Subject: Driverless fork trucks for our stores

Dear design office,

We buy for an association of public water utilities. Our stores fill containers with salt and filter media, weigh them and set them on roller stations. Staff now do this with hand-steered trucks, around the clock in some depots. We are preparing a framework tender for 100 driverless fork trucks a year, and every bid is scored on published, measurable points.

A truck carries 1,500 kg with its centre 600 mm from the forks' face, at 1.5 m/s on level indoor concrete. Containers are 1,200 mm deep, with fork openings 100 mm high at 670 mm centres. The stations are up to 800 mm high and solid down to the floor, so nothing can reach beneath a load. Our attachments hang on an ISO 2328 class 2 carriage.

Doors and lifts limit the truck to 3,600 mm long with its forks, 1,100 mm wide and 2,000 mm high at any lift height. It may weigh 3,000 kg ready for work. Laden and moving forks first, it must brake to a stop within 2 m from full speed.

It works two eight-hour shifts a day. Staff are on hand between shifts to renew its energy. They must also be able to step aboard and drive it themselves, and anyone on either side must be able to stop it. Routes change often, so we allow no wires or rails in the floor. ISO 3691-4 applies.

Price counts for 40% of the score. We aim at €90,000 per truck.

We expect a maker with the usual resources of the trade: welding, machining, gear cutting, sheet-metal work, plastics moulding and forming, painting and electronics assembly, and suppliers of castings, forgings, extrusions, pressings, hydraulics and drives.

Kind regards,
Head of Joint Purchasing

**Design reasoning**

## What the load does to the truck

The load's centre lies 846 mm behind the load axle: 600 mm, the 52 mm fork heel, and 194 mm from axle to fork back. It tips the truck with 1,500 × 9.81 × 0.846 = 12.4 kN m. I estimate the truck at 2,700 kg, centred 870 mm ahead of that axle, so it holds with 23.0 kN m.

The difference, over a 1,500 mm wheelbase, leaves 7.1 kN on the drive wheel, about 17% of the laden weight. That wheel alone brakes, so this case settles the ballast. A driver braced against the backrest pushes on it with 500 N, but this force stays within the truck.

## Choosing the layout

| Question | Chosen | Alternative, and why it loses |
|---|---|---|
| Support | Counterbalanced, all wheels ahead of the forks | Wheels under the load are lighter, but the stations are solid to the floor |
| Battery | Lead-acid; 790 kg also serves as ballast | Lithium costs more, and steel must replace the lost weight |
| Battery's direction | Crosswise, 832 × 424 mm | Lengthwise adds 408 mm: 3,675 mm overall, over the limit |
| Lift | Ram under a chain sheave, 450 mm stroke | A direct 900 mm ram on a base at 280 mm needs 280 + 900 + 900 = 2,080 mm before piston and gland; it breaks the 2,000 mm limit |
| Ballast | About 270 kg in the nose, 230 kg under the battery | With all of it under the battery, the same moment needs 100 kg more |

From the nose come drive, battery, console, standing platform and mast.

## One wheel drives, steers and brakes

The 250 mm wheel sits on the steering axis. Its motor stands above it, fixed to the frame, so its power cables never flex. In return, the helical gear rolls round the motor pinion during steering, and the traction control must follow.

- **Traction:** 47/11 × 68/16 gives 18.2:1. The wheel gets 235 N m, or 1,880 N at the floor. Rolling at 2% needs 4,200 × 9.81 × 0.02 = 824 N.
- **Brake:** 32 N m × 18.2 / 0.125 m = 4.7 kN. At a friction of 0.6 the tyre holds only 4.2 kN, so grip sets the limit.
- **Steering:** turning the unladen wheel on the spot takes about 0.6 × 15.4 kN × 22.5 mm = 210 N m. The gear motor gives 65 × 106/20 × 0.95 = 327 N m.
- **Steering brake:** without one, the wheel could swing in an emergency stop and take the truck off its path. If the drive brake's whole 4.7 kN caught the tyre's edge, 45 mm off the axis, it would turn the wheel with 210 N m, and the brake's own torque adds 32. The sprung brake in the gear motor holds 2 × 40 × 106/20 = 424 N m.
- **Wheels:** the drive wheel carries 1,570 kg unladen, of its rated 1,900. If the truck came to 2,960 kg with the same centre, it would be about 1,720, so this wheel's share must be weighed before release. Each load wheel carries about 870 kg laden, of 1,200.

The 20 mm drive plate holds the 236 mm bore of the drive unit and two 70 mm bores, 189 mm to each side. Welding would pull these gear centres out of place. The plate is therefore bored in one set-up and bolted to the finished chassis. Three lugs lie above it, so the wheel presses it against them.

## Carrying the moment through a low frame

Behind the battery, two 25 × 134 mm arms and a 570 × 25 mm floor form a trough with a section modulus of about 233 cm³. The load's moment gives 12.4 kN m / 233 cm³ = 53 MPa. The heavy floors are useful ballast as well.

Tandem wheels on rockers share the load. Stops let them rock 4° each way.

The mat lies 370 mm up, enough for a bad fall if climbed in one step. On each side, platform and mat are therefore cut back over the load arm. Its deck makes a step at 194 mm, 200 mm wide and 155 mm deep, with a rubber tread. A bent guard round the step keeps boots off looms and flank sensor and carries the platform's cut edge.

## Lifting 900 mm under a low roof

On an 800 mm station, a container's fork openings end 900 mm up. With 850 mm of lift the fork top would reach 925 mm, and sag under load would use up these 25 mm at the tips: about 12 mm from the blades, 9 from the shanks and 4 from the mast. Play in the rollers takes about 3 mm more, tyres and chain 2 each, which makes 32 mm. The forks therefore rise 900 mm, to 975 mm, and 75 - 32 = 43 mm stay clear.

The mast ends at 1,725 mm, 49 mm below the navigation laser's beam. Near the top of the lift the code reader hides about 4° of the laser's 360°; a tall container hides more.

Load and carriage weigh about 1,730 kg, or 17 kN. The chain halves the stroke and doubles the ram's force to 34 kN. On a 63 mm bore that is 109 bar, and about 120 with friction; the relief valve opens at 140. At 15 l/min the forks rise at 160 mm/s. The single BL 644 chain breaks at 98 kN, 5.8 times its load.

The carriage rollers stand 355 mm apart. The load acts 713 mm behind the chain that holds the carriage, so each roller takes 14.7 kN × 713 / 355 / 2 = 15 kN. The chain's other end pulls up on the mast with 17 kN, 90 mm ahead of its centre. The two 140 mm channels therefore see 10.5 + 1.5 = 12.0 kN m, and 12.0 kN m / 224 cm³ = 54 MPa.

The forks hang 295 mm below the carriage, which can then stay above the load arms while the blades come down to 35 mm above the floor. They are made to order.

## How 100 trucks a year are made

The price aim favours flat plate, stock sections and cheap forming tools over moulds and large castings.

| Pieces | Material | Process, and what it asks |
|---|---|---|
| Frame plates | S355 | Laser cut and welded; flat shapes |
| Skirt | S235, 8 mm | Laser cut and rolled |
| Drive plate | S355 | Laser cut, then bored; never welded |
| Ballast | S235 | Flame cut, drilled |
| Posts, portal rail, back rail | S235 box section | Sawn |
| Head and console sheets | DC01 | Laser cut and bent |
| Platform, step guards | S235, 4 mm | Laser cut and bent |
| Hood, corner covers | ABS, 4.6 mm | Vacuum formed; every face must leave the tool |
| Gear case | Cast iron | Sand cast about one core, then milled |
| Wheel shaft | 42CrMo4 | Turned in one piece with its flange, hobbed, hardened and ground |
| Helical gears, steering pinion | 16MnCr5 | Hobbed and case-hardened |
| Mast channels | S355 mast section | Sawn; roller tracks ground |
| Carriage | S355 | Laser cut and welded; hook faces ground |
| Cylinder barrel | S355 tube | Honed after collar and head are welded on |
| Controller panel | Aluminium 5052 | Laser cut and tapped |

Motors, bevel pair, bearings, power pack, forks, wheels, battery and sensors are bought.

## Finding its way and stopping

A rotating laser above the head gives position without floor work. Safety scanners watch the front and the rear, and one on the overhead arm looks down ahead of the nose; two more sensors watch the flanks. Four stations, two on each side, carry stop buttons, and the driver has a fifth. They drop two relays, which cut the current to contactor, brake and lowering valve; without current the sprung brake closes. The drives' torque-off lines drop at the same time, and the steering motor's brake closes with them.

## Cables, hose, assembly and service

Two passages under the battery, entered through 70 mm holes, take the lift hose and the drive loom. A hanging loop follows the carriage.

The chassis is welded and coated first. Then come drive plate, ballast, bogies, drive unit, controllers and power pack. Mast, portal and head follow, then battery, forks and covers. The battery rolls out sideways. A screwed cover behind the scanner guard gives access to wheel, oil plugs and steering teeth.

## Check against the brief

| Target | Verdict |
|---|---|
| 1,500 kg at 600 mm | Met by calculation: 23.0 against 12.4 kN m; tilt test to follow |
| 1.5 m/s | Met on the level: motor at 2,080 rpm, just over its rated 2,050, at less than half its rated torque |
| Stations to 800 mm | Met by calculation: fork top reaches 975 mm, 75 mm more than the openings need; sag, play, tyres and chain take about 32 mm at the tips and leave 43 mm clear; to be tested under load |
| 100 mm openings, 670 mm centres, 1,200 mm depth | Met: fork top lowers to 75 mm; a notch holds 670 mm; blades reach 1,188 mm past the heel |
| Nothing beneath the load | Met: only the forks |
| ISO 2328 class 2 | Met at the hooks: 407 mm carriage; attachments with the standard 152 mm drop stay 178 mm above the floor. Open: the buyer must say whether they have to reach lower, which takes longer mounts |
| 3,600 × 1,100 × 2,000 mm | Met: about 3,267 × 996 × 1,805 mm, over scanner and stop buttons; 1,826 mm high over the code reader at full lift |
| 3,000 kg | To be weighed: 2,700 kg is my estimate, but the pieces may add up to about 2,960 kg; above 3,000, ballast must come out and braking be recalculated |
| Braking within 2 m | To be tested: 4.2 kN on 4,200 kg gives 1.1 m, but weight shifting to the forks lengthens it, as does the brake's delay; both have to be worked out first, and beyond 2 m the load wheels need brakes too |
| Two eight-hour shifts | To be tested: 80% of 22.3 kWh allows 2.2 kW for one shift; constant laden travel needs about 2.0 kW. Charging takes about eight hours, so the second shift needs a second battery, which isn't in the model yet |
| Driving aboard; stops on both sides | Met: handle, key switch and standing mat; two stop stations a side |
| No floor wires or rails | Met: the rotating laser needs none |
| ISO 3691-4 | To be tested, once risk assessment, scanner fields and the stop circuits' performance levels are worked out |
| 100 a year | Not shown: processes chosen for it, but the hours per truck are still to be calculated |
| €90,000 | Not costed, which must be done before the bid, second battery included; lead-acid battery, laser-cut frame and vacuum-formed covers serve it |

These weak spots stay open. Only one lightly loaded wheel brakes. Between the two steps the mat is only 560 mm wide; drivers must try it, and shallower steps would widen it. The battery needs people to change or charge it, and the power pack lifts out past the controllers with little room, to be tried on the first truck.

design.py (build123d, millimetres) builds the pieces and their assembly, and ends with product, the parts list, where each made piece names the folder of its shop programs. Its other words: bodies: what moves as one, the first standing still; joins: how the copies of a body hold; joints: a tree, each at 0 in the pose drawn; stops: copies that meet at the end of a range; couples: gears, screws, belts and cables; rolls: how it runs on the floor; cables: drawn only; order: each copy with the way it comes from, and how far; show: about six seconds of the product at work; along: threaded on before the wire is fixed; carries: the load of its use; yearly: how many are made in a year; spec: the ratings, loads, sizes and flows of such a product; drives: what moves each axis; tools: tool points with their payload; harnesses: wires and cables with their ends, holds and runs, cut to length. Part 1 of 6:

FILE: design.py
"""Automated counterbalanced fork stacker, low build. x runs across the truck, y from the skirt to the fork tips, z up from the floor."""

import functools
import math

from build123d import *


X, Y, Z = Vector(1, 0, 0), Vector(0, 1, 0), Vector(0, 0, 1)
SIDES, HANDS = (1, -1), {"right": 1, "left": -1}
PITCH = {3: 0.5, 4: 0.7, 5: 0.8, 6: 1, 8: 1.25, 10: 1.5, 12: 1.75, 16: 2}
CLEAR = {3: 3.4, 4: 4.5, 5: 5.5, 6: 6.6, 8: 9, 10: 11, 12: 13.5, 16: 17.5}
CLINCH = {4: 5.4, 5: 6.4, 6: 8.7}  # the holes for self-clinching nuts
KEYS = {4: (4, 2.5, 16), 6: (6, 3.5, 20)}  # DIN 6885, by width: height, depth in the shaft, length


def grid(u, *rows):
    return [(side * u, v) for v in rows for side in SIDES]


def circle_of(r, count, start=0):
    return [(r * math.cos(a), r * math.sin(a)) for a in (math.radians(start + 360 * k / count) for k in range(count))]


def moved(points, by):
    return [(u + by[0], v + by[1]) for u, v in points]


# ---- axes
STEER_Y, WHEELBASE = 225, 1500
BOGIE_Y, BOGIE_Z, BOGIE_REACH = STEER_Y + WHEELBASE, 115, 85
DRIVE_R, DRIVE_W, LOAD_R, LOAD_W = 125, 90, 75, 95
LIFT = 470  # how far up the forks stand
STROKE = 900  # their whole travel in this single mast

# ---- nose
HALF, TOP, WAIST, FLOOR_Z = 450, 1175, 533, 50
BOW_R, CORNER_R, LEAN_R, BROW_R = 1100, 72, 2500, 120
LEAN = math.degrees(math.asin((TOP - BROW_R - WAIST) / (LEAN_R - BROW_R)))
SKIRT_T, COVER_T, SEAM, COVER_END = 8, 4.6, 7, 398
HOOD_FOOT, HOOD_TILT, HOOK_X = 382, 27, 150
HOOD_EDGE = [(286, 420), (300, 539), (312, 700), (319, 860), (323, 1020), (325, 1150)]  # half width, height
COVER_SCREW_Y, HOOD_SCREW_X, CORNER_SCREW_X, SLEEVE_HOLE = 378, 280, 354, 9
CORNER_SCREW, FINGER_NOTCH = (345, 750), (735, 10)  # the notch at the hood's edge: height, radius
SKIRT_HOLES = {9: [(200, 560), (200, 840)], 15: [(205, 186), (360, 186)]}
LAMP_Y, LAMP_Z, LAMP_SCREWS = 110, 1146, grid(36, 0)
GUARD_Z, GUARD_TOP, GUARD_T, GUARD_SCREW_X, GUARD_SCREW_Z = 62, 341, 4, 208, (100, 310)
GUARD_PLAN, GUARD_SIDE_SCREWS = [(176, -66), (60, -98)], [(-22, 230), (-22, 322)]
SCANNER_Y, SCANNER_TOP, SCANNER_W = -30, 297, 155
SCANNER_SCREWS, HANGER_SCREWS = [(-18, 225), (-18, 270)], grid(40, -28)

# ---- chassis
INSIDE = HALF - SKIRT_T
WALL_T, BAY_FRONT, BAY_REAR, WALL_TOP = 20, 420, 875, 1170
NOSE_WALL, CONSOLE_WALL = BAY_FRONT - WALL_T, BAY_REAR + WALL_T
FLOOR_T, SILL_T, SILL_TOP, SILL_END, PILLAR_FOOT, PILLAR_TOP, SHOULDER = 25, 20, 232, 1015, 1087, 1145, 1099
FLOOR_TOP, SILL_X = FLOOR_Z + FLOOR_T, HALF - SILL_T
TUNNEL_X, TUNNEL_Z = 230, 115
RECESS_Y, RECESS_T, SERVICE_T, SERVICE_SCREWS = 52, 4, 2, grid(146, 110, 300)
STRIP_T, STRIP_BOLTS = 8, [(200, 146), (970, 189), (970, 130)]
ARM_T, ARM_TOP, ARM_END, RIB_X, RIB_T = 15, 184, 1890, 285, 25
ARM_SCREWS, ARM_HOLES = [(1540, 130), (1540, 154)], [(1040, 117), (1095, 163), (1125, 117), (1655, 105)]
WHEEL_X = (RIB_X + RIB_T + HALF - ARM_T) / 2
DECK_T = 8
DECK_TOP = ARM_TOP + DECK_T
KEEPER_SCREWS = moved([(24, 20), (24, -20)], (BOGIE_Y, BOGIE_Z))
BAY_MIDDLE = (BAY_FRONT + BAY_REAR) / 2
WEIGHT_X, WEIGHT_T, WEIGHT_BOLTS = (-335, -138, 0, 138, 335), 100, [(0, -140), (0, 140)]
SLAB_X, SLAB_T, SLABS = 232, 60, 6
SLAB_BOLTS = {1: [(305, 152), (400, 345), (295, 350)], -1: [(-275, 160), (-395, 170), (-360, 340)]}
ROLLER_X, ROLLER_Z, ROLLER_D = range(-360, 361, 180), 215, 50
BATTERY = (832, 424, 830)
BATTERY_Z, BATTERY_POLES = ROLLER_Z + ROLLER_D / 2, [(170, -20), (170, 20)]
POLE_D, POLE_Z = 24, BATTERY[2] - 30  # poles and boots stay 11 under the tray's rim
RETAINER_Y, RETAINER_T, RETAINER_SCREWS = 635, 8, grid(108, 1122)
POCKET_Z, POCKET_T, PAD_HEIGHTS = 210, 20, (270, 1046)  # the retainer's pocket and its thrust pads

# ---- drive unit, about the steering axis
BEVEL = dict(module=3, pinion=11, crown=47, face=24, shift=0.4)
HELICAL = dict(module=2, pinion=16, gear=68, helix=15)
STEERING = dict(module=3, pinion=20, ring=106)
LAY_X = 87  # the bevel pinion's axis
PINION_X = STEERING["module"] * (STEERING["pinion"] + STEERING["ring"]) / 2
CASE_TOP, CASE_FACE, CARTRIDGE_Z, GEAR_Z = 315, 128, 272, 288
RING_Z, SLEW_Z, FLANGE_Z, PLATE_Z, PLATE_TOP = 335, 363, 395, 418, 438
CASE_SCREWS = [(-45, 0), (15, 68), (15, -68), (128, 76), (128, -76)]
CASE_DOWELS = [(70, 81), (70, -81)]
SIDE_SCREWS, CARTRIDGE_SCREWS = circle_of(81, 8, 22.5), grid(22, -33, 33)
OIL_DRAIN, OIL_LEVEL = (0, -62), (LAY_X, -91, 296)  # M12 x 1.5; the oil stands up to the level plug, so that the helical gear dips in it
BREATHER, VENT, MOTOR_NECK = (47, 0), (0, -98), 55  # the case breathes through its lid and the motor's flange; a lip seal closes it round the motor's neck
INNER_SCREWS, OUTER_SCREWS, UNIT_BOLTS = circle_of(92, 8, 22.5), circle_of(135, 6), circle_of(135, 6, 30)
WHEEL_BOLTS, MOTOR_SCREWS, BRAKE_SCREWS, ENCODER_SCREWS = circle_of(50, 5), grid(85, -49, 49), circle_of(66, 3, 90), [(0, 36), (0, -36)]
MOTOR_H, BRAKE_H, MOTOR_STUD_Z, PHASES = 270, 54.9, 190, (-45, 0, 45)
STEER_SCREWS, SENSOR_SCREWS = circle_of(54, 4, 45), circle_of(48, 3, 60)
SENSOR_SHAFT, SENSOR_SHOULDER, SENSOR_HUB = 12, -76, 22
UNIT_PILOT, GEAR_PILOT = 236, 70  # H7 bores in the drive plate, which fix the steering axis and both centre distances
SEAT_T = 25  # of the wings beside the drive plate and the three lugs above it
WING_Z = PLATE_TOP - SEAT_T
FRONT_LUG_BOLTS, REAR_LUG_BOLTS, PLATE_PINS = grid(222, 90, 119), grid(80, 370), grid(190, 105)
HUB_FACE = -40  # of the drive wheel
SPLINE_PLAY = 0.04
CROWN_SPLINE = (36, 92, 117.5)  # involute, module 1: teeth, and from where to where on the wheel shaft
SEAL_TRACK, SPACER_X, CONE_END, AXLE_WASHER_T = 50, 25, 135, 5  # on that shaft: the seal's diameter, where its spacer begins and its inner bearing ends
GEAR_SPLINE, MOTOR_SPLINE = 22, 15  # teeth of the same module: in the helical gear and the steering pinion, and in the motor pinion
PACK, PACK_SCREWS, PACK_PORT = (340, 235), grid(62, -62, 62), (TUNNEL_X, 315)  # ahead of the controllers, so that a hoist lifts it out past them
VALVE_COIL = (-118, 73)

# ---- controller panel: centre (x, z) and screw holes of each unit
PANEL_T, STUD_Z, STUD_H = 8, 1080, 50
PANEL_Y = NOSE_WALL - PANEL_T
PANEL_SCREWS = [(-150, 780), (150, 780), (400, 780), (-280, 1125), (400, 1125)]
INVERTERS, INVERTER_HOLES, INVERTER_H = [(0, 900), (300, 900)], grid(108, -60, 60), 60
SUPPLY_STUDS, PHASE_STUDS = [(-40, 55), (40, 55)], [(u, -55) for u in PHASES]
STEER_UNIT, CONVERTER, SMALL_HOLES = (-320, 830), (-345, 965), [(0, 52), (0, -52)]
SOCKET, SOCKET_HOLES, SOCKET_STUDS = (-350, STUD_Z), grid(24, -33), grid(20, 0)
FUSE, FUSE_HOLES, FUSE_STUDS = (-230, STUD_Z), [(30, 33), (-30, -33)], grid(30, 0)
CONTACTOR, CONTACTOR_HOLES, CONTACTOR_STUDS = (-110, STUD_Z), [(-30, 33), (30, -33)], grid(20, 0)
FUSE_BOX, FUSE_BOX_HOLES, FUSE_BOX_STUDS = (160, STUD_Z), [(-185, 33), (185, 33)], [(u, 0) for u in (-180, -145, -95, 0, 100, 180)]
LINK_X, LINK_PITCH = (-295, -165, -55), 70
HORN, STRAP = (-385, 640), (-160, 90)

# ---- portal, console and head
POST_X, POST_Y, POST_W, POST_D, POST_FOOT, POST_TOP = 360, 960, 40, 80, 900, 1609
POST_FRONT, POST_REAR = POST_Y - POST_D / 2, POST_Y + POST_D / 2
PAD_BOLT_X, PAD_Z, RAIL_TOP = 305, (950, 1090), 1390
HEAD_HALF, HEAD_FRONT, HEAD_REAR, HEAD_FOOT, HEAD_TOP, HEAD_T = 380, 642, 903, 1424, 1610, 2
HEAD_INSIDE, HEAD_RIM = HEAD_HALF - HEAD_T, HEAD_TOP - 5
HEAD_CHIN, HEAD_HEEL = (HEAD_FRONT, 1555), (835, HEAD_FOOT)
BOSS_Z, HEAD_WAY_Z = (1455, 1580), 1517
HEAD_LID_SCREWS, HEAD_WALL_SCREW = grid(273, 1587), (0, 1440)
LID_TIE_SLOTS, BOOM_TIE_SLOTS = [(x, 1588) for x in (-200, 0, 200)], [(393, 1584), (592, 1584)]
NAV, NAV_Z, NAV_WAY, NAV_DECK_T = (-245, 765), 1628, (-130, 865), 6
NAV_SCREWS, NAV_STUDS = circle_of(80, 3, 105), circle_of(80, 3, 10)
BEACON, BEACON_SCREWS = (225, 770), circle_of(57, 3, 30)
INDICATOR, INDICATOR_SCREWS = (778, 1565), grid(42, 0)
AERIAL_Y, AERIAL_Z, AERIAL_OUT, AERIAL_SCREW_Z, AERIAL_WAY_Z = 862, 1535, 24, (1515, 1492), 1460
END_NUTS = moved(INDICATOR_SCREWS, INDICATOR) + [(AERIAL_Y, z) for z in AERIAL_SCREW_Z]
BOOM_TOP, BOOM_TIP, BOOM_T, BOOM_WAY_Z = 1603, 215, 3, 1582
CURTAIN, CURTAIN_TILT = (285, 1455), 37
COMPACT_W, COMPACT_SCREWS = 102, [(30, 30), (30, 85)]
RADIO_Z, RADIO_HOLES = 1520, grid(45, 0)
LUG_REACH = 17
CONSOLE_HALF, CONSOLE_SCREWS, WALL_SCREWS = 400, grid(POST_X - POST_W / 2 - LUG_REACH, 1190, 1290), grid(INSIDE - LUG_REACH, 420, 760, 1100)
STATION_PLATE_T = 3
STATIONS, STATION_SCREWS = [(CONSOLE_HALF, 955, 1290), (385 + STATION_PLATE_T, 1610, 1118)], grid(28, -82, 82)
STATION_GLAND = (0, -113, 26)
PILLAR_WAY = (CONSOLE_HALF + STATION_GLAND[2] - 2, STATIONS[0][1])
POD, POD_T, POD_SCREWS = (-240, 965), 3, grid(160, -150, 150)
HANDLE, HANDLE_SCREWS = (-170, 1250), grid(52, -38, 38)
DISPLAY, DISPLAY_SCREWS = (100, 775), grid(102, -87, 87)
SHELF_X, SHELF_SCREWS = 130, grid(160, 1325)
COVER_NUTS, WALL_NUTS = moved(HANDLE_SCREWS, HANDLE) + moved(SHELF_SCREWS, (SHELF_X, 0)), moved(POD_SCREWS, POD) + moved(DISPLAY_SCREWS, DISPLAY)
KEY_SWITCH = (-200, 750)
BOARD, BOARD_X, BOARD_Z, BOARD_T = (300, 140), -30, 620, 1.6
BOARD_HOLES = [hole for u in (29, 87, 144) for hole in grid(u, -64, 64)]
SAFETY_UNIT, COMPUTER, BOX_HOLES = (-150, 960), (150, 960), grid(98, -45, 45)

# ---- platform and backrest
PLATFORM_Z, PLATFORM_T, BEARER_Y, PLATFORM_SCREW_X, MAT_WAY = 360, 4, (1055, 1525), 250, (200, 1400)
STEP_X, STEP_Y, STEP_HALF = 290, 1202, 100  # platform and mat leave the arm's deck free here, as a step on each side
FOOT_SWITCH, BACK_SCREWS = (-125, 1230), grid(355, 920, 1040, 1100)
BACK_X, BACK_Y, BACK_TOP, BACK_T, BACK_WAY_Z = 360, 1650, 1270, 3, (260, 945)
SHIELD_T, SHIELD_SCREWS = 5, grid(355, 1205, 1245)
FLANK_SENSOR, FLANK_SCREWS = (375, 1400), [(0, 42), (0, -42)]
REAR_SCANNER = (1840, 230)

# ---- mast and carriage; the carriage's heights count from its lower edge
MAST_Y, MAST_D, MAST_X, MAST_FLANGE, MAST_WALL, MAST_TRACK = 1800, 140, 75, 50, 16, 108.4  # track for rollers of 107.7: ground, as the shop stocks no calibrated mast section
MAST_DECK, MAST_FOOT, MAST_TOP, TIE_T = 260, 280, 1715, 25
MAST_FRONT = MAST_Y - MAST_D / 2
MAST_BOLTS, FOOT_BOLTS, CAP_SCREWS = grid(168, 325, 390), grid(172, 1785, 1845), grid(105, MAST_Y - 62, MAST_Y + 62)
BUFFERS = grid(108, MAST_Y)
RAM_Y, RAM_D, RAM_LENGTH, PISTON_H, CHAIN_R, PORT_Z = 1784, 50, 640, 45, 74, 305
BARREL_D, BARREL_BORE, BARREL_Z, BARREL_TOP, GLAND_Z = 75, 63, 330, 955, 995
COLLAR_Z, COLLAR_SCREW_X, GLAND_SCREWS, PISTON_SCREWS = 860, 40, circle_of(40.5, 8, 22.5), grid(16, 0)
RAM_Z = BARREL_Z + 25 + PISTON_H + LIFT / 2  # at its lowest the seal stays 25 from the base's seam
SHEAVE_RISE, CHAIN_H, CHAIN_W = 105, 18, 31  # leaf chain BL 644, ISO 4347
ANCHOR_D, ANCHOR_PITCH, ANCHOR_DEPTH, UPPER_TIE_T = 20, 2.5, 38, 40  # a rated pick swings the anchors' threads by 30 MPa each way, and they bear 45 without end
SHEAVE_Z = RAM_Z + RAM_LENGTH + SHEAVE_RISE
CARRIAGE_Z, CARRIAGE_HALF, CARRIAGE_H, CARRIAGE_Y, CARRIAGE_T, LIP = 330 + LIFT, 440, 407, 1884, 15, 16  # ISO 2328 class 2
BAR_Y = CARRIAGE_Y + CARRIAGE_T
BAR_T, BAR_H, HOOK_ANGLE, HOOK_DEPTH, NOTCH_W, LOADING_SLOT = 20, 80, 20, 13, 16, 110  # hook faces, latch notches and loading slot of the same class
HOOK_SLOPE = math.tan(math.radians(HOOK_ANGLE))
FORK_BACK = BAR_Y + BAR_T
CHEEK_X, CHEEK_T, GUIDE_Z, LUG_Z = 130, 20, (40, 395), 40
WING_FROM, WING_TO, WING_T = Vector(CHEEK_X + CHEEK_T, 1748), Vector(360, CARRIAGE_Y), 8
WING_SCREWS = [(110, 265), (110, 375)]
TAKE_UP = 40  # how far the chain's adjuster can draw it in
FORK_X, FORK_W, FORK_T, HEEL_T, FORK_LENGTH, FORK_DROP = 335, 100, 40, 52, 1200, 295
FORK_STOPS, END_STOPS = range(FORK_X - 210, FORK_X + 36, 35), grid(429, 370)
LATCH_U, HOOK_TOP, HOOK_PLAY = -14, CARRIAGE_H + 42, 1
READER_CLAMP, FENDER_SCREWS = (165, 345), grid(50, 205)
LOAD_LENS, LOAD_TILT, LOAD_SENSOR_W = (30, 252), 12, 20  # the beam meets the level of the blades 65 behind their heels
LOAD_SENSOR_SCREWS, BRACKET_SCREWS, BRACKET_T = [(8, 8), (8, 36)], [(32, 262), (32, 290)], 3
DRAW_WIRE, DRAW_WIRE_SCREWS, WIRE_EYE = (250, 1808), [(0, 48), (-25, -48)], (116.5, 55, WING_T / 2)
MAST_WAYS = [(35, REAR_SCANNER[1] - 20), (DRAW_WIRE[0] - 5, MAST_DECK + 35)]

# ---- what holds looms and hose
MOUNT_H, MOUNT_T, MOUNT_EAR = 7.5, 3, 13  # a tie mount's saddle, its foot, and from the saddle to the screw
CLIP_WALL, CLIP_T, CLIP_EAR, CLIP_PAD_T = 2.3, 1.8, {5: 11.5, 12: 13.5}, 10  # a P-clip's band with its rubber, its two legs, and from the cable to the screw
HOSE_D, HOSE_CLAMP_H, HOSE_CLAMP_SCREWS = 17, 33, grid(13, 0)  # DIN 3015-1, group 2

# ---- sockets and leads of the bought units, each in its own frame: middle of the mouth, way out, diameter or (width, height), length
PORT = (PACK_PORT[0] - PACK[0], PACK_PORT[1] - PACK[1])
SOCKETS = {
    "Front scanner": [((-SCANNER_W / 2 - 10, 66, -50), -X, 16, 10)],
    "Compact scanner": [((35, 62, 20), Y, 16, 10)],
    "Hood lamp": [((0, 0, -32), -Z, 10, 32)],
    "Switch mat": [((*MAT_WAY, -10), -Z, 12, 10)],
    "Brake body": [((-83, 0, 36), -X, 20, 11)],
    "Encoder body": [((-38, 0, 24), -X, 16, 11)],
    "Steering motor": [((-52, 0, 215), -X, 24, 10)],
    "Steering sensor": [((0, 0, 60), Z, 16, 10)],
    "Valve block": [((*VALVE_COIL, 132), Z, 20, 10), ((*PORT, -40), -Z, 22, 40)],
    "Inverter": [((-72, -82, 23), -Y, (40, 22), 12)],
    "Steering controller": [((85, -18, 23), X, (40, 22), 10), ((85, 28, 32), X, 20, 10), ((45, -54, 28), -Y, 24, 10)],
    "Converter": [((85, -22, 24), X, 24, 10), ((85, 12, 24), X, 24, 10)],
    "Battery socket": [((0, 30, -34), -Z, (60, 32), 34)],
    "Main fuse": [((5, -34, 24), -Y, 20, 10), ((32, -34, 24), -Y, 20, 10)],
    "Contactor": [((-10, -34, 20), -Y, (28, 16), 10)],
    "Fuse box": [((-178, -34, 24), -Y, 20, 10)],
    "Horn": [((50, -65, 18), X, 18, 10)],
    "Driver stop button": [((0, 0, -45), -Z, 20, 29)],
    "Key switch": [((0, 0, -42), -Z, 20, 26)],
    "Handle base": [((0, 0, -8), -Z, 12, 8)],
    "Display": [((0, 0, -8), -Z, 12, 8)],
    "Computer": [((0, -71, 24), -Y, (56, 16), 6)],
    "Safety controller": [((u, -71, 24), -Y, (44, 16), 6) for u in (-50, 5)],
    "Station box": [(STATION_GLAND, -Y, 22, 18)],
    "Navigation base": [((0, 78, 32), Y, 16, 10)],
    "Beacon base": [((0, 0, -8), -Z, 12, 8)],
    "Indicator base": [((0, 0, -8), -Z, 10, 8)],
    "Radio": [((75, 15, 20), X, 16, 10), ((75, -25, 22), X, 8, 10), ((-75, -25, 22), -X, 8, 10)],
    "Aerial": [((0, 0, -10), -Z, 10, 10)],
    "Burst valve": [((0, -20, 92), -Y, 16, 20)],
    "Height encoder": [((-5, -48, 35), -Y, 16, 10)],
    "Flank sensor": [((-39, 0, 24), -X, 16, 10)],
    "Code reader": [((-20, -10, 9), -Y, 16, 10), ((22, -10, 9), -Y, 16, 10)],
    "Load sensor": [((0, 11, 54), Z.rotate(Axis.X, -LOAD_TILT), 16, 14)],
}


# ======================================================================== features

def outline(points):
    """A closed outline through (u, v) or (u, v, corner radius)."""
    corners = []
    for before, here, after in zip(points[-1:] + points[:-1], points, points[1:] + points[:1]):
        p = Vector(*here[:2])
        if len(here) < 3 or not here[2]:
            corners.append([p])
            continue
        a, b = (Vector(*before[:2]) - p).normalized(), (Vector(*after[:2]) - p).normalized()
        half = math.acos(a.dot(b)) / 2
        leg = here[2] / math.tan(half)
        corners.append([p + a * leg, p + (a + b).normalized() * (here[2] / math.sin(half) - here[2]), p + b * leg])
    with BuildSketch() as sketch:
        with BuildLine():
            for here, after in zip(corners, corners[1:] + corners[:1]):
                if len(here) == 3:
                    ThreePointArc(*here)
                if (after[0] - here[-1]).length > 1e-5:
                    Line(here[-1], after[0])
        make_face()
    return sketch.sketch


def oblong(u0, u1, v0, v1, r=0):
    return outline([(u0, v0, r), (u1, v0, r), (u1, v1, r), (u0, v1, r)])


def both_halves(points):
    return points + [(-p[0], *p[1:]) for p in points[::-1] if p[0]]


def folded(points, t):
    """The section of a bent sheet. Its metal lies left of the points; a third number is an inside radius other than t."""
    spots = [Vector(*p[:2]) for p in points]
    lefts = [Z.cross((b - a).normalized()) for a, b in zip(spots, spots[1:])]
    near, far = [], []
    for given, p, a, b in zip(points, spots, lefts[:1] + lefts, lefts + lefts[-1:]):
        r, bend = (given[2] if len(given) > 2 else t), a.cross(b).Z
        q = p + (a + b) * (t / (1 + a.dot(b)))
        near.append((p.X, p.Y, r + t * (bend > 0) if abs(bend) > 1e-6 else 0))
        far.append((q.X, q.Y, r + t * (bend < 0) if abs(bend) > 1e-6 else 0))
    return outline(near + far[::-1])


def chamfered(section):
    """A turned section through (r, z) or (r, z, chamfer), as plain points."""
    points = []
    for before, here, after in zip(section[-1:] + section[:-1], section, section[1:] + section[:1]):
        p = Vector(*here[:2])
        cut = [p + (Vector(*q[:2]) - p).normalized() * here[2] for q in (before, after)] if len(here) > 2 else [p]
        points += [(q.X, q.Y) for q in cut]
    return points


def turn(section, mode=Mode.ADD):
    revolve(Plane.XZ * outline(chamfered(section)), Axis.Z, mode=mode)


def sleeve(inner, outer, z0, z1):
    turn([(inner / 2, z0), (outer / 2, z0), (outer / 2, z1), (inner / 2, z1)])


def block(x0, x1, y0, y1, z0, z1, r=0, mode=Mode.ADD):
    extrude(Plane.XY.offset(z0) * oblong(x0, x1, y0, y1, r), z1 - z0, mode=mode)


def cut_through(sketch, reach=500):
    extrude(sketch, reach, both=True, mode=Mode.SUBTRACT)


def boss(d, at, way, length, mode=Mode.ADD):
    with Locations(seat(at, way)):
        Cylinder(d / 2, length, align=(Align.CENTER, Align.CENTER, Align.MIN), mode=mode)


def bore(d, at, way, length):
    boss(d, at, way, length, Mode.SUBTRACT)


def socket_plane(name, k=0):
    mouth, way, *_ = SOCKETS[name][k]
    return Plane(mouth, Y if way.X else X, way)


def sockets(name):
    for k, (mouth, way, size, length) in enumerate(SOCKETS[name]):
        if isinstance(size, tuple):
            extrude(socket_plane(name, k) * oblong(-size[0] / 2, size[0] / 2, -size[1] / 2, size[1] / 2, 2), -length)
        else:
            boss(size, mouth, -way, length)


def holes(d, points):
    with Locations(*points):
        Cylinder(d / 2, 4000, mode=Mode.SUBTRACT)


def counterbores(d, points, top, depth):
    holes(CLEAR[d], points)
    for u, v in points:
        bore({4: 8.5, 8: 15, 10: 18, 12: 20}[d], (u, v, top), -Z, depth)


def drilled(d, at, way, depth):
    """A blind hole that ends in the drill's point."""
    bore(d, at, way, depth)
    with Locations(seat(Vector(at) + way * depth, way)):
        Cone(d / 2, 0, 0.3 * d, align=(Align.CENTER, Align.CENTER, Align.MIN), mode=Mode.SUBTRACT)


def tapped(d, at, way, depth, pitch=None):
    pitch = pitch or PITCH[d]
    bore(d, at, way, depth)
    drilled(round(d - pitch + 0.01, 1), at, way, depth + 3 * pitch)


def tie_slot(u, v):
    """A C round a tongue that takes a cable tie."""
    return Pos(u, v) * folded([(-7, 7), (4, 7, 1), (4, -7, 1), (-7, -7)], 3)


def key_seat(d, width, z):
    """Where a key lies in a shaft along z: on the +x side."""
    return Plane((d / 2 - KEYS[width][1], 0, z), Z, X)


def key_outline(width):
    return oblong(-KEYS[width][2] / 2, KEYS[width][2] / 2, -width / 2, width / 2, width / 2)


def shaft_keyway(d, width, z):
    extrude(key_seat(d, width, z) * key_outline(width), width, mode=Mode.SUBTRACT)


def keyway_reach(d, width):
    return d / 2 + KEYS[width][0] - KEYS[width][1] + 0.3


def hub_keyway(d, width):
    cut_through(oblong(0, keyway_reach(d, width), -width / 2, width / 2))


def flank(module, teeth, backlash, helix=0, shift=0):
    """(radius, half the tooth's angle) up one involute flank of 20 degrees."""
    slant = math.cos(math.radians(helix))
    r, pressure = module * teeth / slant / 2, math.atan(math.tan(math.radians(20)) / slant)
    base, root, tip = r * math.cos(pressure), r + module * (shift - 1.25), r + module * (shift + 1)
    half = (module * (math.pi / 2 + 2 * shift * math.tan(math.radians(20))) - backlash) / slant / (2 * r) + math.tan(pressure) - pressure
    start = max(base, root + 0.25 * module)
    rolls = [(q, math.acos(min(base / q, 1))) for q in (start + (tip - start) * (k / 4) ** 1.5 for k in range(5))]
    points = [(q, half - math.tan(a) + a) for q, a in rolls]
    return [(root, points[0][1] + 0.15 * module / root), *points]


def toothed(module, teeth, helix=0, backlash=0.15):
    """A gear's outline, with a tooth on +x."""
    side = flank(module, teeth, backlash, helix)
    flanks = [[(r * math.cos(k * math.tau / teeth + s * a), r * math.sin(k * math.tau / teeth + s * a)) for r, a in side] for k in range(teeth) for s in (-1, 1)]
    edges = []
    for up, down, following in zip(flanks[::2], flanks[1::2], flanks[2::2] + flanks[:1]):
        edges += [Edge.make_line(*up[:2]), Edge.make_three_point_arc(*up[1::2]), Edge.make_line(up[-1], down[-1]),
                  Edge.make_three_point_arc(*down[:0:-2]), Edge.make_line(down[1], down[0]), Edge.make_line(down[0], following[0])]
    return Face(Wire(edges))


def spline_shaft(teeth, z0, z1):
    gaps = Face(Wire.make_circle(teeth / 2 + 3)) - toothed(1, teeth, backlash=SPLINE_PLAY)
    extrude(Plane.XY.offset(z0) * gaps, z1 - z0, dir=Z, mode=Mode.SUBTRACT)


def spline_hole(teeth):
    """The corners of a hub's broached spline."""
    side = flank(1, teeth, -0.08)[1::2]
    return [(r * math.cos(k * math.tau / teeth + s * a), r * math.sin(k * math.tau / teeth + s * a)) for k in range(teeth) for s in (-1, 1) for r, a in side[::-s]]


def helical_teeth(teeth, hand, z0, z1):
    """Cuts the blank down to helical teeth; one of them points along +x at z = 0."""
    twist = hand * math.degrees(2 * math.sin(math.radians(HELICAL["helix"])) / (HELICAL["module"] * teeth))
    start = Pos(0, 0, z0) * Rot(0, 0, twist * z0) * toothed(HELICAL["module"], teeth, HELICAL["helix"])
    add(Solid.extrude_linear_with_rotation(start, (0, 0, z0), (0, 0, z1 - z0), twist * (z1 - z0)), mode=Mode.INTERSECT)


def bevel_gear(teeth, mate, shift):
    """The teeth of a bevel gear with its apex at the origin, and the small and large ends of its root cone."""
    module, cone = BEVEL["module"], math.atan2(teeth, mate)
    reach = module * math.hypot(teeth, mate) / 2
    small = 1 - BEVEL["face"] / reach
    side = [(r * math.cos(a), r * math.sin(a)) for r, a in flank(module, teeth / math.cos(cone), 0.2, shift=shift)]
    side.insert(0, (side[0][0] - 1.5, side[0][1] * 0.85))
    heel = [Vector(u * math.cos(cone), v, reach / math.cos(cone) - u * math.sin(cone)) for u, v in side + [(u, -v) for u, v in side[::-1]]]
    tooth = Solid.make_loft([Wire.make_polygon([p * k for p in heel]) for k in (small, 1)], ruled=True)
    depth = module * (1.25 - shift)
    root = (reach * math.sin(cone) - depth * math.cos(cone), reach * math.cos(cone) + depth * math.sin(cone))
    return [Rot(0, 0, 360 * k / teeth) * tooth for k in range(teeth)], [(root[0] * k, root[1] * k) for k in (small - 0.01, 1.01)]


def hexagon(flats, z0, z1, mode=Mode.ADD):
    extrude(Plane.XY.offset(z0) * outline(circle_of(flats / math.sqrt(3), 6)), z1 - z0, mode=mode)


# ======================================================================== places

def seat(at, way):
    return Plane(Vector(at), z_dir=way).location


def along(x):
    """A lengthwise plate, drawn in (y, z), that grows from x toward +x."""
    return Plane.YZ.offset(x).location


def across(y):
    """A crosswise plate, drawn in (x, z), that grows from y toward the front."""
    return Plane.XZ.offset(-y).location


def backward(x, y, z):
    return Plane((x, y, z), -X, Y).location


def outward(side, x, y, z):
    return Plane((side * x, y, z), Y * side, X * side).location


def pair(x, t):
    return [along(x), along(-x - t)]


def level_pair(z, t):
    return [Pos(0, 0, z), Pos(0, 0, z + t) * Rot(0, 180, 0)]


def spots(place, points, height=0):
    return [place * Pos(u, v, height) for u, v in points]


def skin(x, slope, inset=0):
    """The plane that touches the nose at x, where it leans back by slope degrees."""
    a, bend = math.radians(slope), math.radians(min(slope, LEAN))
    radius = BOW_R - LEAN_R + (LEAN_R - BROW_R) * math.cos(bend) + (BROW_R - inset) * math.cos(a)
    sweep = math.asin(x / radius)
    at = (x, BOW_R - radius * math.cos(sweep), WAIST + (LEAN_R - BROW_R) * math.sin(bend) + (BROW_R - inset) * math.sin(a))
    return Plane(at, (math.cos(sweep), math.sin(sweep), 0), (math.sin(sweep) * math.cos(a), -math.cos(sweep) * math.cos(a), math.sin(a)))


def front(x, z):
    """The same, by height."""
    if z <= WAIST:
        return Plane(Pos(0, 0, z - WAIST) * skin(x, 0).location)
    slope = math.degrees(math.asin((z - WAIST) / LEAN_R))
    return skin(x, slope if slope < LEAN else math.degrees(math.asin((z - TOP + BROW_R) / BROW_R)))


def flank_seam(inset, slopes):
    """(y, z) along the seam between a corner cover and the skirt's side."""
    return [tuple(skin(HALF - CORNER_R, slope, inset).origin)[1:] for slope in slopes]


def seen(plane, points):
    return [tuple(plane.to_local_coords(Vector(p)))[:2] for p in points]


HOOD_PLANE = Plane((0, 0, HOOD_FOOT), X, (-Y).rotate(Axis.X, -HOOD_TILT))  # the covers are drawn as they lie on their forming tools


def corner_plane(side):
    pull = Vector(6 * side, -6, 5)
    return Plane((side * HALF, 0, WAIST), Z.cross(pull).rotate(Axis((0, 0, 0), pull), -15 * side), pull)


def wing_place(side):
    way = (WING_TO - WING_FROM).normalized()
    plane = Plane((side * WING_FROM.X, WING_FROM.Y, CARRIAGE_Z), (side * way.X, way.Y, 0), (way.Y, -side * way.X, 0))
    return plane.offset(0 if side > 0 else -WING_T).location


DRIVE_AT = Pos(0, STEER_Y, 0)
AXLE_AT = along(0) * Pos(STEER_Y, DRIVE_R)
LAY_AT = DRIVE_AT * Pos(LAY_X, 0, 0)
MOTOR_AT = DRIVE_AT * Pos(0, 0, PLATE_Z)
BRAKE_AT = MOTOR_AT * Pos(0, 0, MOTOR_H)
ENCODER_AT = BRAKE_AT * Pos(0, 0, BRAKE_H)
STEER_AT, SENSOR_AT = DRIVE_AT * Pos(-PINION_X, 0, PLATE_TOP), DRIVE_AT * Pos(PINION_X, 0, PLATE_TOP)
HALF_TOOTH, ROTOR_TURN = Rot(0, 0, 180 / STEERING["pinion"]), Rot(0, 0, 180 / HELICAL["pinion"])
SENSOR_HUB_AT = SENSOR_AT * HALF_TOOTH * Pos(0, 0, SENSOR_SHOULDER - SENSOR_HUB)
PACK_AT, PANEL_AT = Pos(*PACK, PLATE_TOP), across(PANEL_Y)
CARRIAGE_AT = Pos(0, 0, CARRIAGE_Z)
LOOP_ARM_AT = CARRIAGE_AT * along(-CHEEK_X - 14)
CLAMP_AT = wing_place(-1) * Pos(*READER_CLAMP) * Rot(0, 180, 0)
READER_AT = CLAMP_AT * Pos(28, 150, 12.5)
CURTAIN_AT = Plane((0, *CURTAIN), X, (-Y).rotate(Axis.X, -CURTAIN_TILT)).location
REAR_SCANNER_AT = Plane((0, *REAR_SCANNER), X, -Z).location
STATION_AT = [outward(side, *station) for station in STATIONS for side in SIDES]
INDICATOR_AT = [outward(side, HEAD_HALF, *INDICATOR) for side in SIDES]
AERIAL_AT = [Pos(side * (HEAD_HALF + AERIAL_OUT), AERIAL_Y, AERIAL_Z) for side in SIDES]
FLANK_AT = [Pos(side * FLANK_SENSOR[0], FLANK_SENSOR[1], DECK_TOP) * Rot(0, 0, 90 - 90 * side) for side in SIDES]
STEP_AT = [Pos(0, STEP_Y, DECK_TOP) * Rot(0, 0, 90 - 90 * side) for side in SIDES]
LOAD_WHEEL_AT = [along(side * WHEEL_X) * Pos(BOGIE_Y + reach, LOAD_R) for side in SIDES for reach in (-BOGIE_REACH, BOGIE_REACH)]
BOARD_AT = backward(BOARD_X, CONSOLE_WALL + 12, BOARD_Z)
SAFETY_AT, COMPUTER_AT = (backward(x, CONSOLE_WALL, z) for x, z in (SAFETY_UNIT, COMPUTER))
RADIO_AT = across(HEAD_REAR - HEAD_T) * Pos(0, RADIO_Z)
POD_AT, DISPLAY_AT, HANDLE_AT, KEY_AT = (backward(x, POST_REAR + 3, z) for x, z in (POD, DISPLAY, HANDLE, KEY_SWITCH))
POD_DRAFT = 6
ISOLATOR_SEAT = Pos(95, 160, 0) * Rot(POD_DRAFT - 90, 0, 0) * Pos(0, -48, 0)
LAMP_AT = across(LAMP_Y) * Pos(0, LAMP_Z)
PLATE_AT = CARRIAGE_AT * Pos(0, BAR_Y)
LENS_AT = Pos(0, *LOAD_LENS) * Rot(LOAD_TILT, 0, 0)
LOAD_SENSOR_AT = PLATE_AT * LENS_AT
LATCH_AT = spots(CARRIAGE_AT, grid(FORK_X, FORK_BACK + LATCH_U), HOOK_TOP)
SHEAVE_AT, VALVE_AT = along(0) * Pos(RAM_Y, SHEAVE_Z), across(RAM_Y - 39) * Pos(0, PORT_Z)
GLAND_AT, PISTON_AT = Pos(0, RAM_Y, GLAND_Z), Pos(0, RAM_Y, RAM_Z - PISTON_H)
SCANNER_AT, DRAW_WIRE_AT, FLIP = Pos(0, SCANNER_Y, SCANNER_TOP), Pos(*DRAW_WIRE, MAST_DECK), Rot(180, 0, 0)

# Cable tie mounts: the copy that each is screwed to, its place, the way it faces, the way the loom runs and its diameter
TIES = {
    "drive 1": ("Rear bulkhead-1", (-120, CONSOLE_WALL, 380), Y, Z, 26),
    "drive 2": ("Battery floor-1", (-TUNNEL_X, BAY_MIDDLE, FLOOR_TOP), Z, Y, 26),
    "drive 3": ("Front bulkhead-1", (-250, NOSE_WALL, 350), -Y, Z, 26),
    "drive 4": ("Front bulkhead-1", (-170, NOSE_WALL, 650), -Y, Z, 24),
    "drive 5": ("Controller panel-1", (-160, PANEL_Y, 870), -Y, Z, 13.5),
    "drive 6": ("Front bulkhead-1", (130, NOSE_WALL, 720), -Y, X, 12.5),
    "drive 7": ("Left nose weight-3", (-SLAB_X, 200, WING_Z - 2.5 * SLAB_T), X, Y, 6.2),
    "mast 1": ("Rear bulkhead-1", (60, CONSOLE_WALL, 400), Y, Z, 13.5),
    "mast 2": ("Inner arm-1", (RIB_X, 1110, 104), -X, Y, 13.5),
    "mast 3": ("Inner arm-1", (RIB_X, 1470, 104), -X, Y, 12),
    "mast 4": ("Backrest-1", (140, BACK_Y + BACK_T, 480), Y, Z, 6),
    "mast 5": ("Backrest-1", (140, BACK_Y + BACK_T, 820), Y, Z, 6),
    "mast 6": ("Backrest-1", (140, BACK_Y + BACK_T, 1150), Y, Z, 6),
    "mast 9": ("Carriage plate-1", (-200, CARRIAGE_Y, CARRIAGE_Z + 360), -Y, Z, 13),
    **{f"{hand} {k}": tie for n, (hand, side) in enumerate(HANDS.items(), 1) for k, tie in enumerate((
        ("Rear bulkhead-1", (side * 250, CONSOLE_WALL, 400), Y, Z, 12),
        (f"Inner arm-{n}", (side * RIB_X, 1090, 136), X * -side, Y * side, 12),
        (f"Inner arm-{n}", (side * RIB_X, 1290, 136), X * -side, Y * side, 12),
        ("Rear bulkhead-1", (side * 340, CONSOLE_WALL, 790), Y, Z, 14),
        (f"Head end-{n}", (side * HEAD_INSIDE, 835, HEAD_WAY_Z), X * -side, Y, 12)), 1)},
    "console 1": ("Rear bulkhead-1", (0, CONSOLE_WALL, 800), Y, Z, 11),
    "console 2": ("Rear bulkhead-1", (0, CONSOLE_WALL, 1060), Y, Z, 5.5),
    "boom 1": ("Boom top-1", (0, 580, BOOM_TOP - BOOM_T), -Z, Y, 6),
    "boom 2": ("Boom top-1", (25, 420, BOOM_TOP - BOOM_T), -Z, Y, 6),
}
LOOP_CLIPS = {  # the two ends of the mast's hanging loop
    "mast 7": ("Clip pad-1", (45, BACK_Y + BACK_T + CLIP_PAD_T, 1150), Y, Z, 5),
    "mast 8": ("Loop arm-1", (-CHEEK_X - 6, 1675, CARRIAGE_Z + 410), X, Z, 5),
}
RETURN_CLIPS = {f"return {k}": ("Controller panel-1", (x, PANEL_Y, 1132), -Y, X, 12) for k, x in enumerate((-168, -52), 1)}  # they keep the main return behind the copper links
HOSE_CLAMPS = {
    "hose 1": ("Battery floor-1", (TUNNEL_X, BAY_FRONT + 70, FLOOR_TOP), Z, Y, HOSE_D),
    "hose 2": ("Battery floor-1", (TUNNEL_X, BAY_REAR - 70, FLOOR_TOP), Z, Y, HOSE_D),
    "hose 3": ("Rear floor-1", (170, 1130, FLOOR_TOP), Z, (2 * Y - X).normalized(), HOSE_D),
    "hose 4": ("Rear floor-1", (0, 1480, FLOOR_TOP), Z, Y, HOSE_D),
}
STUDDED = ("Inner arm", "Backrest", "Carriage plate", "Head end", "Boom top")  # these carry weld studs, which leave no mark on their far side; the others are tapped


def hold_places(holds):
    return [Plane(at, way.cross(up), up).location for _, at, up, way, _ in holds.values()]


def hold_feet(holds, pattern):
    """The copy and the place on it of each screw or stud of these holds."""
    return [(on, foot) for (on, *_, d), place in zip(holds.values(), hold_places(holds)) for foot in spots(place, pattern(d))]


TIE_FEET = hold_feet(TIES, lambda d: [(MOUNT_EAR, 0)])
FEET = {
    "Tie stud": [(on, foot) for on, foot in TIE_FEET if on.startswith(STUDDED)],
    "Tie screw": [(on, foot) for on, foot in TIE_FEET if not on.startswith(STUDDED)],
    "Clip screw": hold_feet(LOOP_CLIPS | RETURN_CLIPS, lambda d: [(CLIP_EAR[d], 0)]),
    "Hose clamp screw": hold_feet(HOSE_CLAMPS, lambda d: HOSE_CLAMP_SCREWS),
}


def above_feet(name, height):
    return [foot * Pos(0, 0, height) for _, foot in FEET[name]]


def tap_for_holds(copy, place):
    """The tapped holes for the holds on this copy, whose piece stands at place."""
    for name, d, depth in (("Tie screw", 5, 10), ("Clip screw", 5, 10), ("Hose clamp screw", 6, 12)):
        for foot in (Plane(place.inverse() * foot) for on, foot in FEET[name] if on == copy):
            tapped(d, foot.origin, -foot.z_dir, depth)


# ======================================================================== standard parts

@functools.cache
def make_screw(standard, d, length):
    with BuildPart() as screw:
        tip = [(0.1 * d, -length), (d / 2, 0.8 * d - length)] if standard == "TAPPING" else [(d / 2, -length, min(0.6, d / 8))]
        turn([(0, 0), (0, -length), *tip, (d / 2, 0)])
        if standard in ("ISO4017", "DIN931"):
            flats, high = {6: (10, 4), 8: (13, 5.3), 10: (16, 6.4), 12: (18, 7.5), 16: (24, 10)}[d]
            hexagon(flats, 0, high)
        elif standard == "ISO4762":
            head, key = {3: (5.5, 2.5), 4: (7, 3), 5: (8.5, 4), 6: (10, 5), 8: (13, 6), 10: (16, 8), 12: (18, 10)}[d]
            turn([(0, 0), (head / 2, 0), (head / 2, d, d / 10), (0, d)])
            hexagon(key, 0.45 * d, d, Mode.SUBTRACT)
        elif standard == "ISO4026":
            hexagon(d / 2, -0.6 * d, 0, Mode.SUBTRACT)
        elif standard == "TAPPING":
            turn([(0, 0), (0.95 * d, 0), (0.95 * d, 0.48 * d), (0.64 * d, 0.83 * d), (0, 0.83 * d)])
            hexagon(0.6 * d, 0.38 * d, d, Mode.SUBTRACT)
        else:
            head, key = {4: (7.6, 2.5), 5: (9.5, 3), 6: (10.5, 4), 8: (14, 5)}[d]
            turn([(0, 0), (head / 2, 0), (head / 2, 0.1 * d), (0.4 * head, 0.35 * d), (0.22 * head, 0.55 * d), (0, 0.55 * d)])
            hexagon(key, 0.2 * d, d, Mode.SUBTRACT)
    return screw.part


@functools.cache
def make_nut(d, flats, high):
    with BuildPart() as nut:
        hexagon(flats, 0, high)
        holes(d, [(0, 0)])
    return nut.part


@functools.cache
def make_ring(inner, outer, high):
    """A washer, spacer, bush, circlip or ball bearing's ring."""
    with BuildPart() as ring:
        sleeve(inner, outer, 0, high)
    return ring.part


@functools.cache
def make_clinch_nut(d):
    body, high = {4: (7.9, 2), 5: (8.7, 2), 6: (11, 4)}[d]
    with BuildPart() as nut:
        sleeve(d, body, 0, high)
        sleeve(d, CLINCH[d], -0.9, 0)
    return nut.part


def make_cover_sleeve():
    """Takes a screw's force past the plastic."""
    with BuildPart() as bush:
        sleeve(6.4, 14, 0, 1)
        sleeve(6.4, 8.6, -COVER_T, 0)
    return bush.part


def make_key(width):
    with BuildPart() as key:
        extrude(key_outline(width), KEYS[width][0])
    return key.part


def make_stud(d, length):
    with BuildPart() as stud:
        turn([(0, -length), (d / 2, -length, 0.6), (d / 2, 0, 0.6), (0, 0)])
    return stud.part


def make_spring_pin():
    with BuildPart() as pin:
        turn([(3, 0), (5, 0, 0.8), (5, 40, 0.8), (3, 40)])
        cut_through(oblong(0, 6, -0.5, 0.5))
    return pin.part


def make_dowel():
    with BuildPart() as dowel:
        turn([(0, 0), (3, 0, 0.6), (3, 20, 0.6), (0, 20)])
    return dowel.part


# Taper roller bearings: bore, outside, width in all, of the cone and of the cup; the rollers' diameter, number and lean; the cones' apex, and from there to the rollers.
TAPERS = {32008: (40, 68, 19, 19, 14.5, 6.6, 22, 12.358, -114.304, 126.157), 30205: (25, 52, 16.25, 15, 13, 6.3, 16, 11.921, -82.886, 93.196)}
RACE_ANGLE = 13.856


@functools.cache
def make_taper_cup(size):
    _, outer, _, _, wide, *_, apex, _ = TAPERS[size]
    race = [(0.04 + (z - apex) * math.tan(math.radians(RACE_ANGLE)), z) for z in (wide, 0)]
    with BuildPart() as cup:
        revolve(Plane.XZ * outline([(outer / 2, 0, 1), (outer / 2, wide), *race]), Axis.Z)
    return cup.part


@functools.cache
def make_taper_cone(size):
    inner, outer, whole, wide, _, roller, count, lean, apex, reach = TAPERS[size]
    taper, long = math.radians(RACE_ANGLE - lean), 0.68 * wide
    low, high = whole - 0.87 * wide, whole - 0.19 * wide
    r_low, r_high = ((z - apex) * math.tan(math.radians(lean) - taper) + 0.05 for z in (low, high))
    cage, flare = (inner + outer) / 4 + 0.2 * roller, 0.41 * wide * math.tan(math.radians(lean))
    with BuildPart() as cone:
        with Locations((0, 0, (low + high) / 2)):
            Cone(cage - flare, cage + flare, 0.82 * wide)
            Cone(cage - flare - 0.12 * roller, cage + flare - 0.12 * roller, 0.82 * wide, mode=Mode.SUBTRACT)
        with Locations(*[Rot(0, 0, 360 * k / count) * Pos(0, 0, apex) * Rot(0, lean, 0) * Pos(0, 0, reach) for k in range(count)]):
            Cone((reach - long / 2) * math.tan(taper), (reach + long / 2) * math.tan(taper), long)
        revolve(Plane.XZ * outline([(inner / 2, whole - wide), (r_low + 0.12 * roller, whole - wide), (r_low + 0.12 * roller, low), (r_low, low), (r_high, high),
                                    (r_high + 0.35 * roller, high), (r_high + 0.35 * roller, whole), (inner / 2, whole, 1)]), Axis.Z)
    return cone.part


@functools.cache
def make_circlip():
    groove, lug, gap = 11.95, 4.4, 2.1
    with BuildPart() as clip:
        boss(2 * groove + 4.8, (0, 0.6, 0), Z, 1.2)
        block(-gap - 4, gap + 4, -20, -7, 0, 1.2)
        Cylinder(groove + lug, 10, mode=Mode.INTERSECT)
        holes(2 * groove, [(0, 0)])
        cut_through(oblong(-gap, gap, -20, 0))
        fillet(clip.edges().filter_by(Axis.Z).filter_by(lambda e: e.center().Y < -5), 0.45)
        holes(2, grid(gap + 2, -13.75))
    return clip.part


def make_lip_seal(inner, outer, wide):
    r, s = inner / 2, (outer - inner) / 2
    with BuildPart() as seal:
        turn([(r + 0.15 * s, 0), (r + s, 0), (r + s, wide), (r + 0.7 * s, wide), (r + 0.65 * s, 0.35 * wide), (r + 0.4 * s, 0.35 * wide), (r + 0.3 * s, wide), (r, 0.75 * wide)])
    return seal.part


def make_o_ring():
    with BuildPart() as ring:
        Torus(74, 1.25)
    return ring.part


@functools.cache
def make_pivot_bush():
    with BuildPart() as bush:
        turn([(11, -1.5), (16, -1.5), (16, 0), (12.5, 0), (12.5, 10), (11, 10)])
    return bush.part


@functools.cache
def make_standoff():
    with BuildPart() as standoff:
        hexagon(5.5, -12, 0)
        boss(3, (0, 0, -12), -Z, 6)
        bore(3, (0, 0, 0), -Z, 7)
    return standoff.part


@functools.cache
def make_grommet(hole, way, t):
    with BuildPart() as grommet:
        rim = hole / 2 + 1.25
        revolve(Plane.XZ * outline([(way / 2, 2, 0.4), (rim, 2, 0.9), (rim, 0, 0.5), (hole / 2, 0), (hole / 2, -t), (rim, -t, 0.5), (rim, -t - 2, 0.9), (way / 2, -t - 2, 0.4)]), Axis.Z)
    return grommet.part


@functools.cache
def make_tie_mount():
    with BuildPart() as mount:
        block(-7, MOUNT_EAR + 7, -8, 8, 0, MOUNT_T, 3)
        block(-5, 5, -7, 7, 0, MOUNT_H)
        block(-8, 6, -3, 3, 2.5, 5, mode=Mode.SUBTRACT)
        holes(5.3, [(MOUNT_EAR, 0)])
        bore(7, (MOUNT_EAR, 0, 0), Z, 1.1)  # for a weld stud's flange
    return mount.part


def make_weld_stud():
    with BuildPart() as stud:
        turn([(0, 0), (3.25, 0), (3.25, 1, 0.25), (2.25, 1), (2.25, 2), (2.5, 2), (2.5, 10, 0.5), (0, 10)])
    return stud.part


def make_p_clip(d):  # band and rubber are one piece here
    r = d / 2 + CLIP_WALL
    with BuildPart() as clip:
        extrude(outline([(0, -6), (CLIP_EAR[d] + 6, -6, 5), (CLIP_EAR[d] + 6, 6, 5), (0, 6)]), CLIP_T)
        extrude(Plane.XZ * outline([(-r, 0, r - 0.1), (r, 0, r / 2), (r, 2 * r, r - 0.1), (-r, 2 * r, r - 0.1)]), 7.2, both=True)
        bore(d, (0, -8, r), Y, 16)
        holes(5.3, [(CLIP_EAR[d], 0)])
    return clip.part


def make_hose_clamp():  # its two halves and its cover plate are one piece here
    with BuildPart() as clamp:
        block(-21, 21, -15, 15, 0, HOSE_CLAMP_H + 3, 3)
        bore(HOSE_D, (0, -15, HOSE_CLAMP_H / 2), Y, 30)
        holes(CLEAR[6], HOSE_CLAMP_SCREWS)
    return clamp.part


@functools.cache
def make_buffer():
    with BuildPart() as buffer:
        turn([(0, -10), (4, -10), (4, 0), (15, 0), (15, 36, 2), (0, 36)])
    return buffer.part

# ======================================================================== chassis

def make_skirt():
    sweep = math.radians(21)  # to each side, up to a short flat before the corner
    apex = BOW_R - BOW_R / math.cos(sweep)
    plan = [(-HALF, BAY_FRONT), (-HALF, apex + HALF * math.tan(sweep), CORNER_R - SKIRT_T), (0, apex, BOW_R - SKIRT_T)]
    seam = flank_seam(CORNER_R + 4, (0, LEAN / 2, LEAN, 50, 90))
    notch, lip = front(290, 0), HOOD_FOOT - 6
    with BuildPart() as skirt:
        extrude(Plane.XY.offset(FLOOR_Z) * folded(both_halves(plan), SKIRT_T), SHOULDER - FLOOR_Z)
        with BuildSketch(Plane.YZ):
            with BuildLine():
                ThreePointArc(*seam[:3])
                ThreePointArc(*seam[2:])
                Polyline(seam[-1], (seam[-1][0], TOP), (-10, TOP), (-10, WAIST), seam[0])
            make_face()
        extrude(amount=HALF + 10, both=True, mode=Mode.SUBTRACT)
        corner = extrude(notch * outline([(-90, lip), (-5, lip, 44), (16, WAIST + 10), (-90, WAIST + 10)]), 40, both=True, mode=Mode.PRIVATE)
        add([corner, corner.mirror(Plane.YZ)], mode=Mode.SUBTRACT)
        block(-220, 220, -10, 60, lip, TOP, mode=Mode.SUBTRACT)
        for side in SIDES:  # the scanner's recess
            cut_through(front(side * 160, 0) * oblong(*sorted((0, -side * 175)), 84, 335, 8), 40)
        cut_through(front(-294, 293) * oblong(-20, 20, -26, 26, 4), 30)  # towing eye
        for x, reach in ((-240, -100), (-375, 100)):  # air slot
            cut_through(front(x, 180) * oblong(*sorted((0, reach)), -28, 28, 16), 30)
        bore(CLEAR[10], (-HALF, *STRIP_BOLTS[0]), X, 2 * HALF)
        for d, points in SKIRT_HOLES.items():
            for point in points:
                bore(d, (-HALF, *point), X, 2 * HALF)
        with Locations(*[front(side * GUARD_SCREW_X, z) for side in SIDES for z in GUARD_SCREW_Z]):
            Cylinder(4, 30, mode=Mode.SUBTRACT)
    return skirt.part


def bulkhead_outline():
    return outline(both_halves([(SILL_X, FLOOR_Z), (SILL_X, SILL_TOP), (INSIDE, SILL_TOP), (INSIDE, WALL_TOP, CORNER_R)]))


def make_front_bulkhead():
    with BuildPart() as wall:
        extrude(outline(both_halves([(INSIDE, FLOOR_Z), (INSIDE, WALL_TOP, CORNER_R)])), WALL_T)
        holes(70, grid(TUNNEL_X, TUNNEL_Z))
        cut_through(Pos(*SOCKET) * oblong(-38, 38, 8, 52, 10))
        holes(8, [*PANEL_SCREWS, HORN, STRAP])
        tap_for_holds("Front bulkhead-1", across(BAY_FRONT))
    return wall.part


def make_socket_gasket():  # keeps the battery's gas from the contactor
    (u, v, _), _, (wide, high), _ = SOCKETS["Battery socket"][0]
    with BuildPart() as gasket:
        block(-48, 48, -2, 62, 0, 3, 8)
        cut_through(Pos(u, v) * oblong(-wide / 2, wide / 2, -high / 2, high / 2, 2))
    return gasket.part


def make_rear_bulkhead():
    with BuildPart() as wall:
        extrude(bulkhead_outline(), WALL_T)
        holes(70, grid(TUNNEL_X, TUNNEL_Z))
        holes(12, grid(PAD_BOLT_X, *PAD_Z))
        for u, v in moved(BOX_HOLES, SAFETY_UNIT) + moved(BOX_HOLES, COMPUTER):
            tapped(5, (u, v, 0), Z, 11)
        for u, v in BOARD_HOLES:
            tapped(3, (u + BOARD_X, v + BOARD_Z, 0), Z, 8)
        tap_for_holds("Rear bulkhead-1", across(CONSOLE_WALL))
        for x in (-220, 0, 220):  # the battery's gas leaves under the lid's rear edge
            cut_through(oblong(x - 85, x + 85, WALL_TOP - 20, WALL_TOP + 20, 10))
    return wall.part


def make_battery_floor():
    with BuildPart() as floor:
        block(-SILL_X, SILL_X, BAY_FRONT, BAY_REAR, 0, FLOOR_T)
        holes(16, [hole for x in WEIGHT_X for hole in moved(WEIGHT_BOLTS, (x, BAY_MIDDLE))])
        tap_for_holds("Battery floor-1", Pos(0, 0, FLOOR_Z))
    return floor.part


def make_counterweight():
    with BuildPart() as weight:
        block(-68, 68, -215, 215, 0, WEIGHT_T, 10)
        holes(CLEAR[16], WEIGHT_BOLTS)
    return weight.part


def nose_weight(side, notch):
    """One slab of a stack beside the drive unit; hose or loom comes down in its notch."""
    x, y = notch
    with BuildPart() as weight:
        plan = [(SLAB_X, 78, 8), (365, 78, 20), (SILL_X, 135, 20), (SILL_X, NOSE_WALL - 10, 8), (x, NOSE_WALL - 10, 8), (x, y, 12), (SLAB_X, y, 8)]
        extrude(outline([(side * u, v, r) for u, v, r in plan[::side]]), SLAB_T)
        holes(CLEAR[16], SLAB_BOLTS[side])
        if side > 0:
            holes(140, [PACK])
        else:
            tap_for_holds("Left nose weight-3", Pos(0, 0, WING_Z - 3 * SLAB_T))
    return weight.part


def make_right_nose_weight():
    return nose_weight(1, (258, 280))


def make_left_nose_weight():
    return nose_weight(-1, (280, 320))
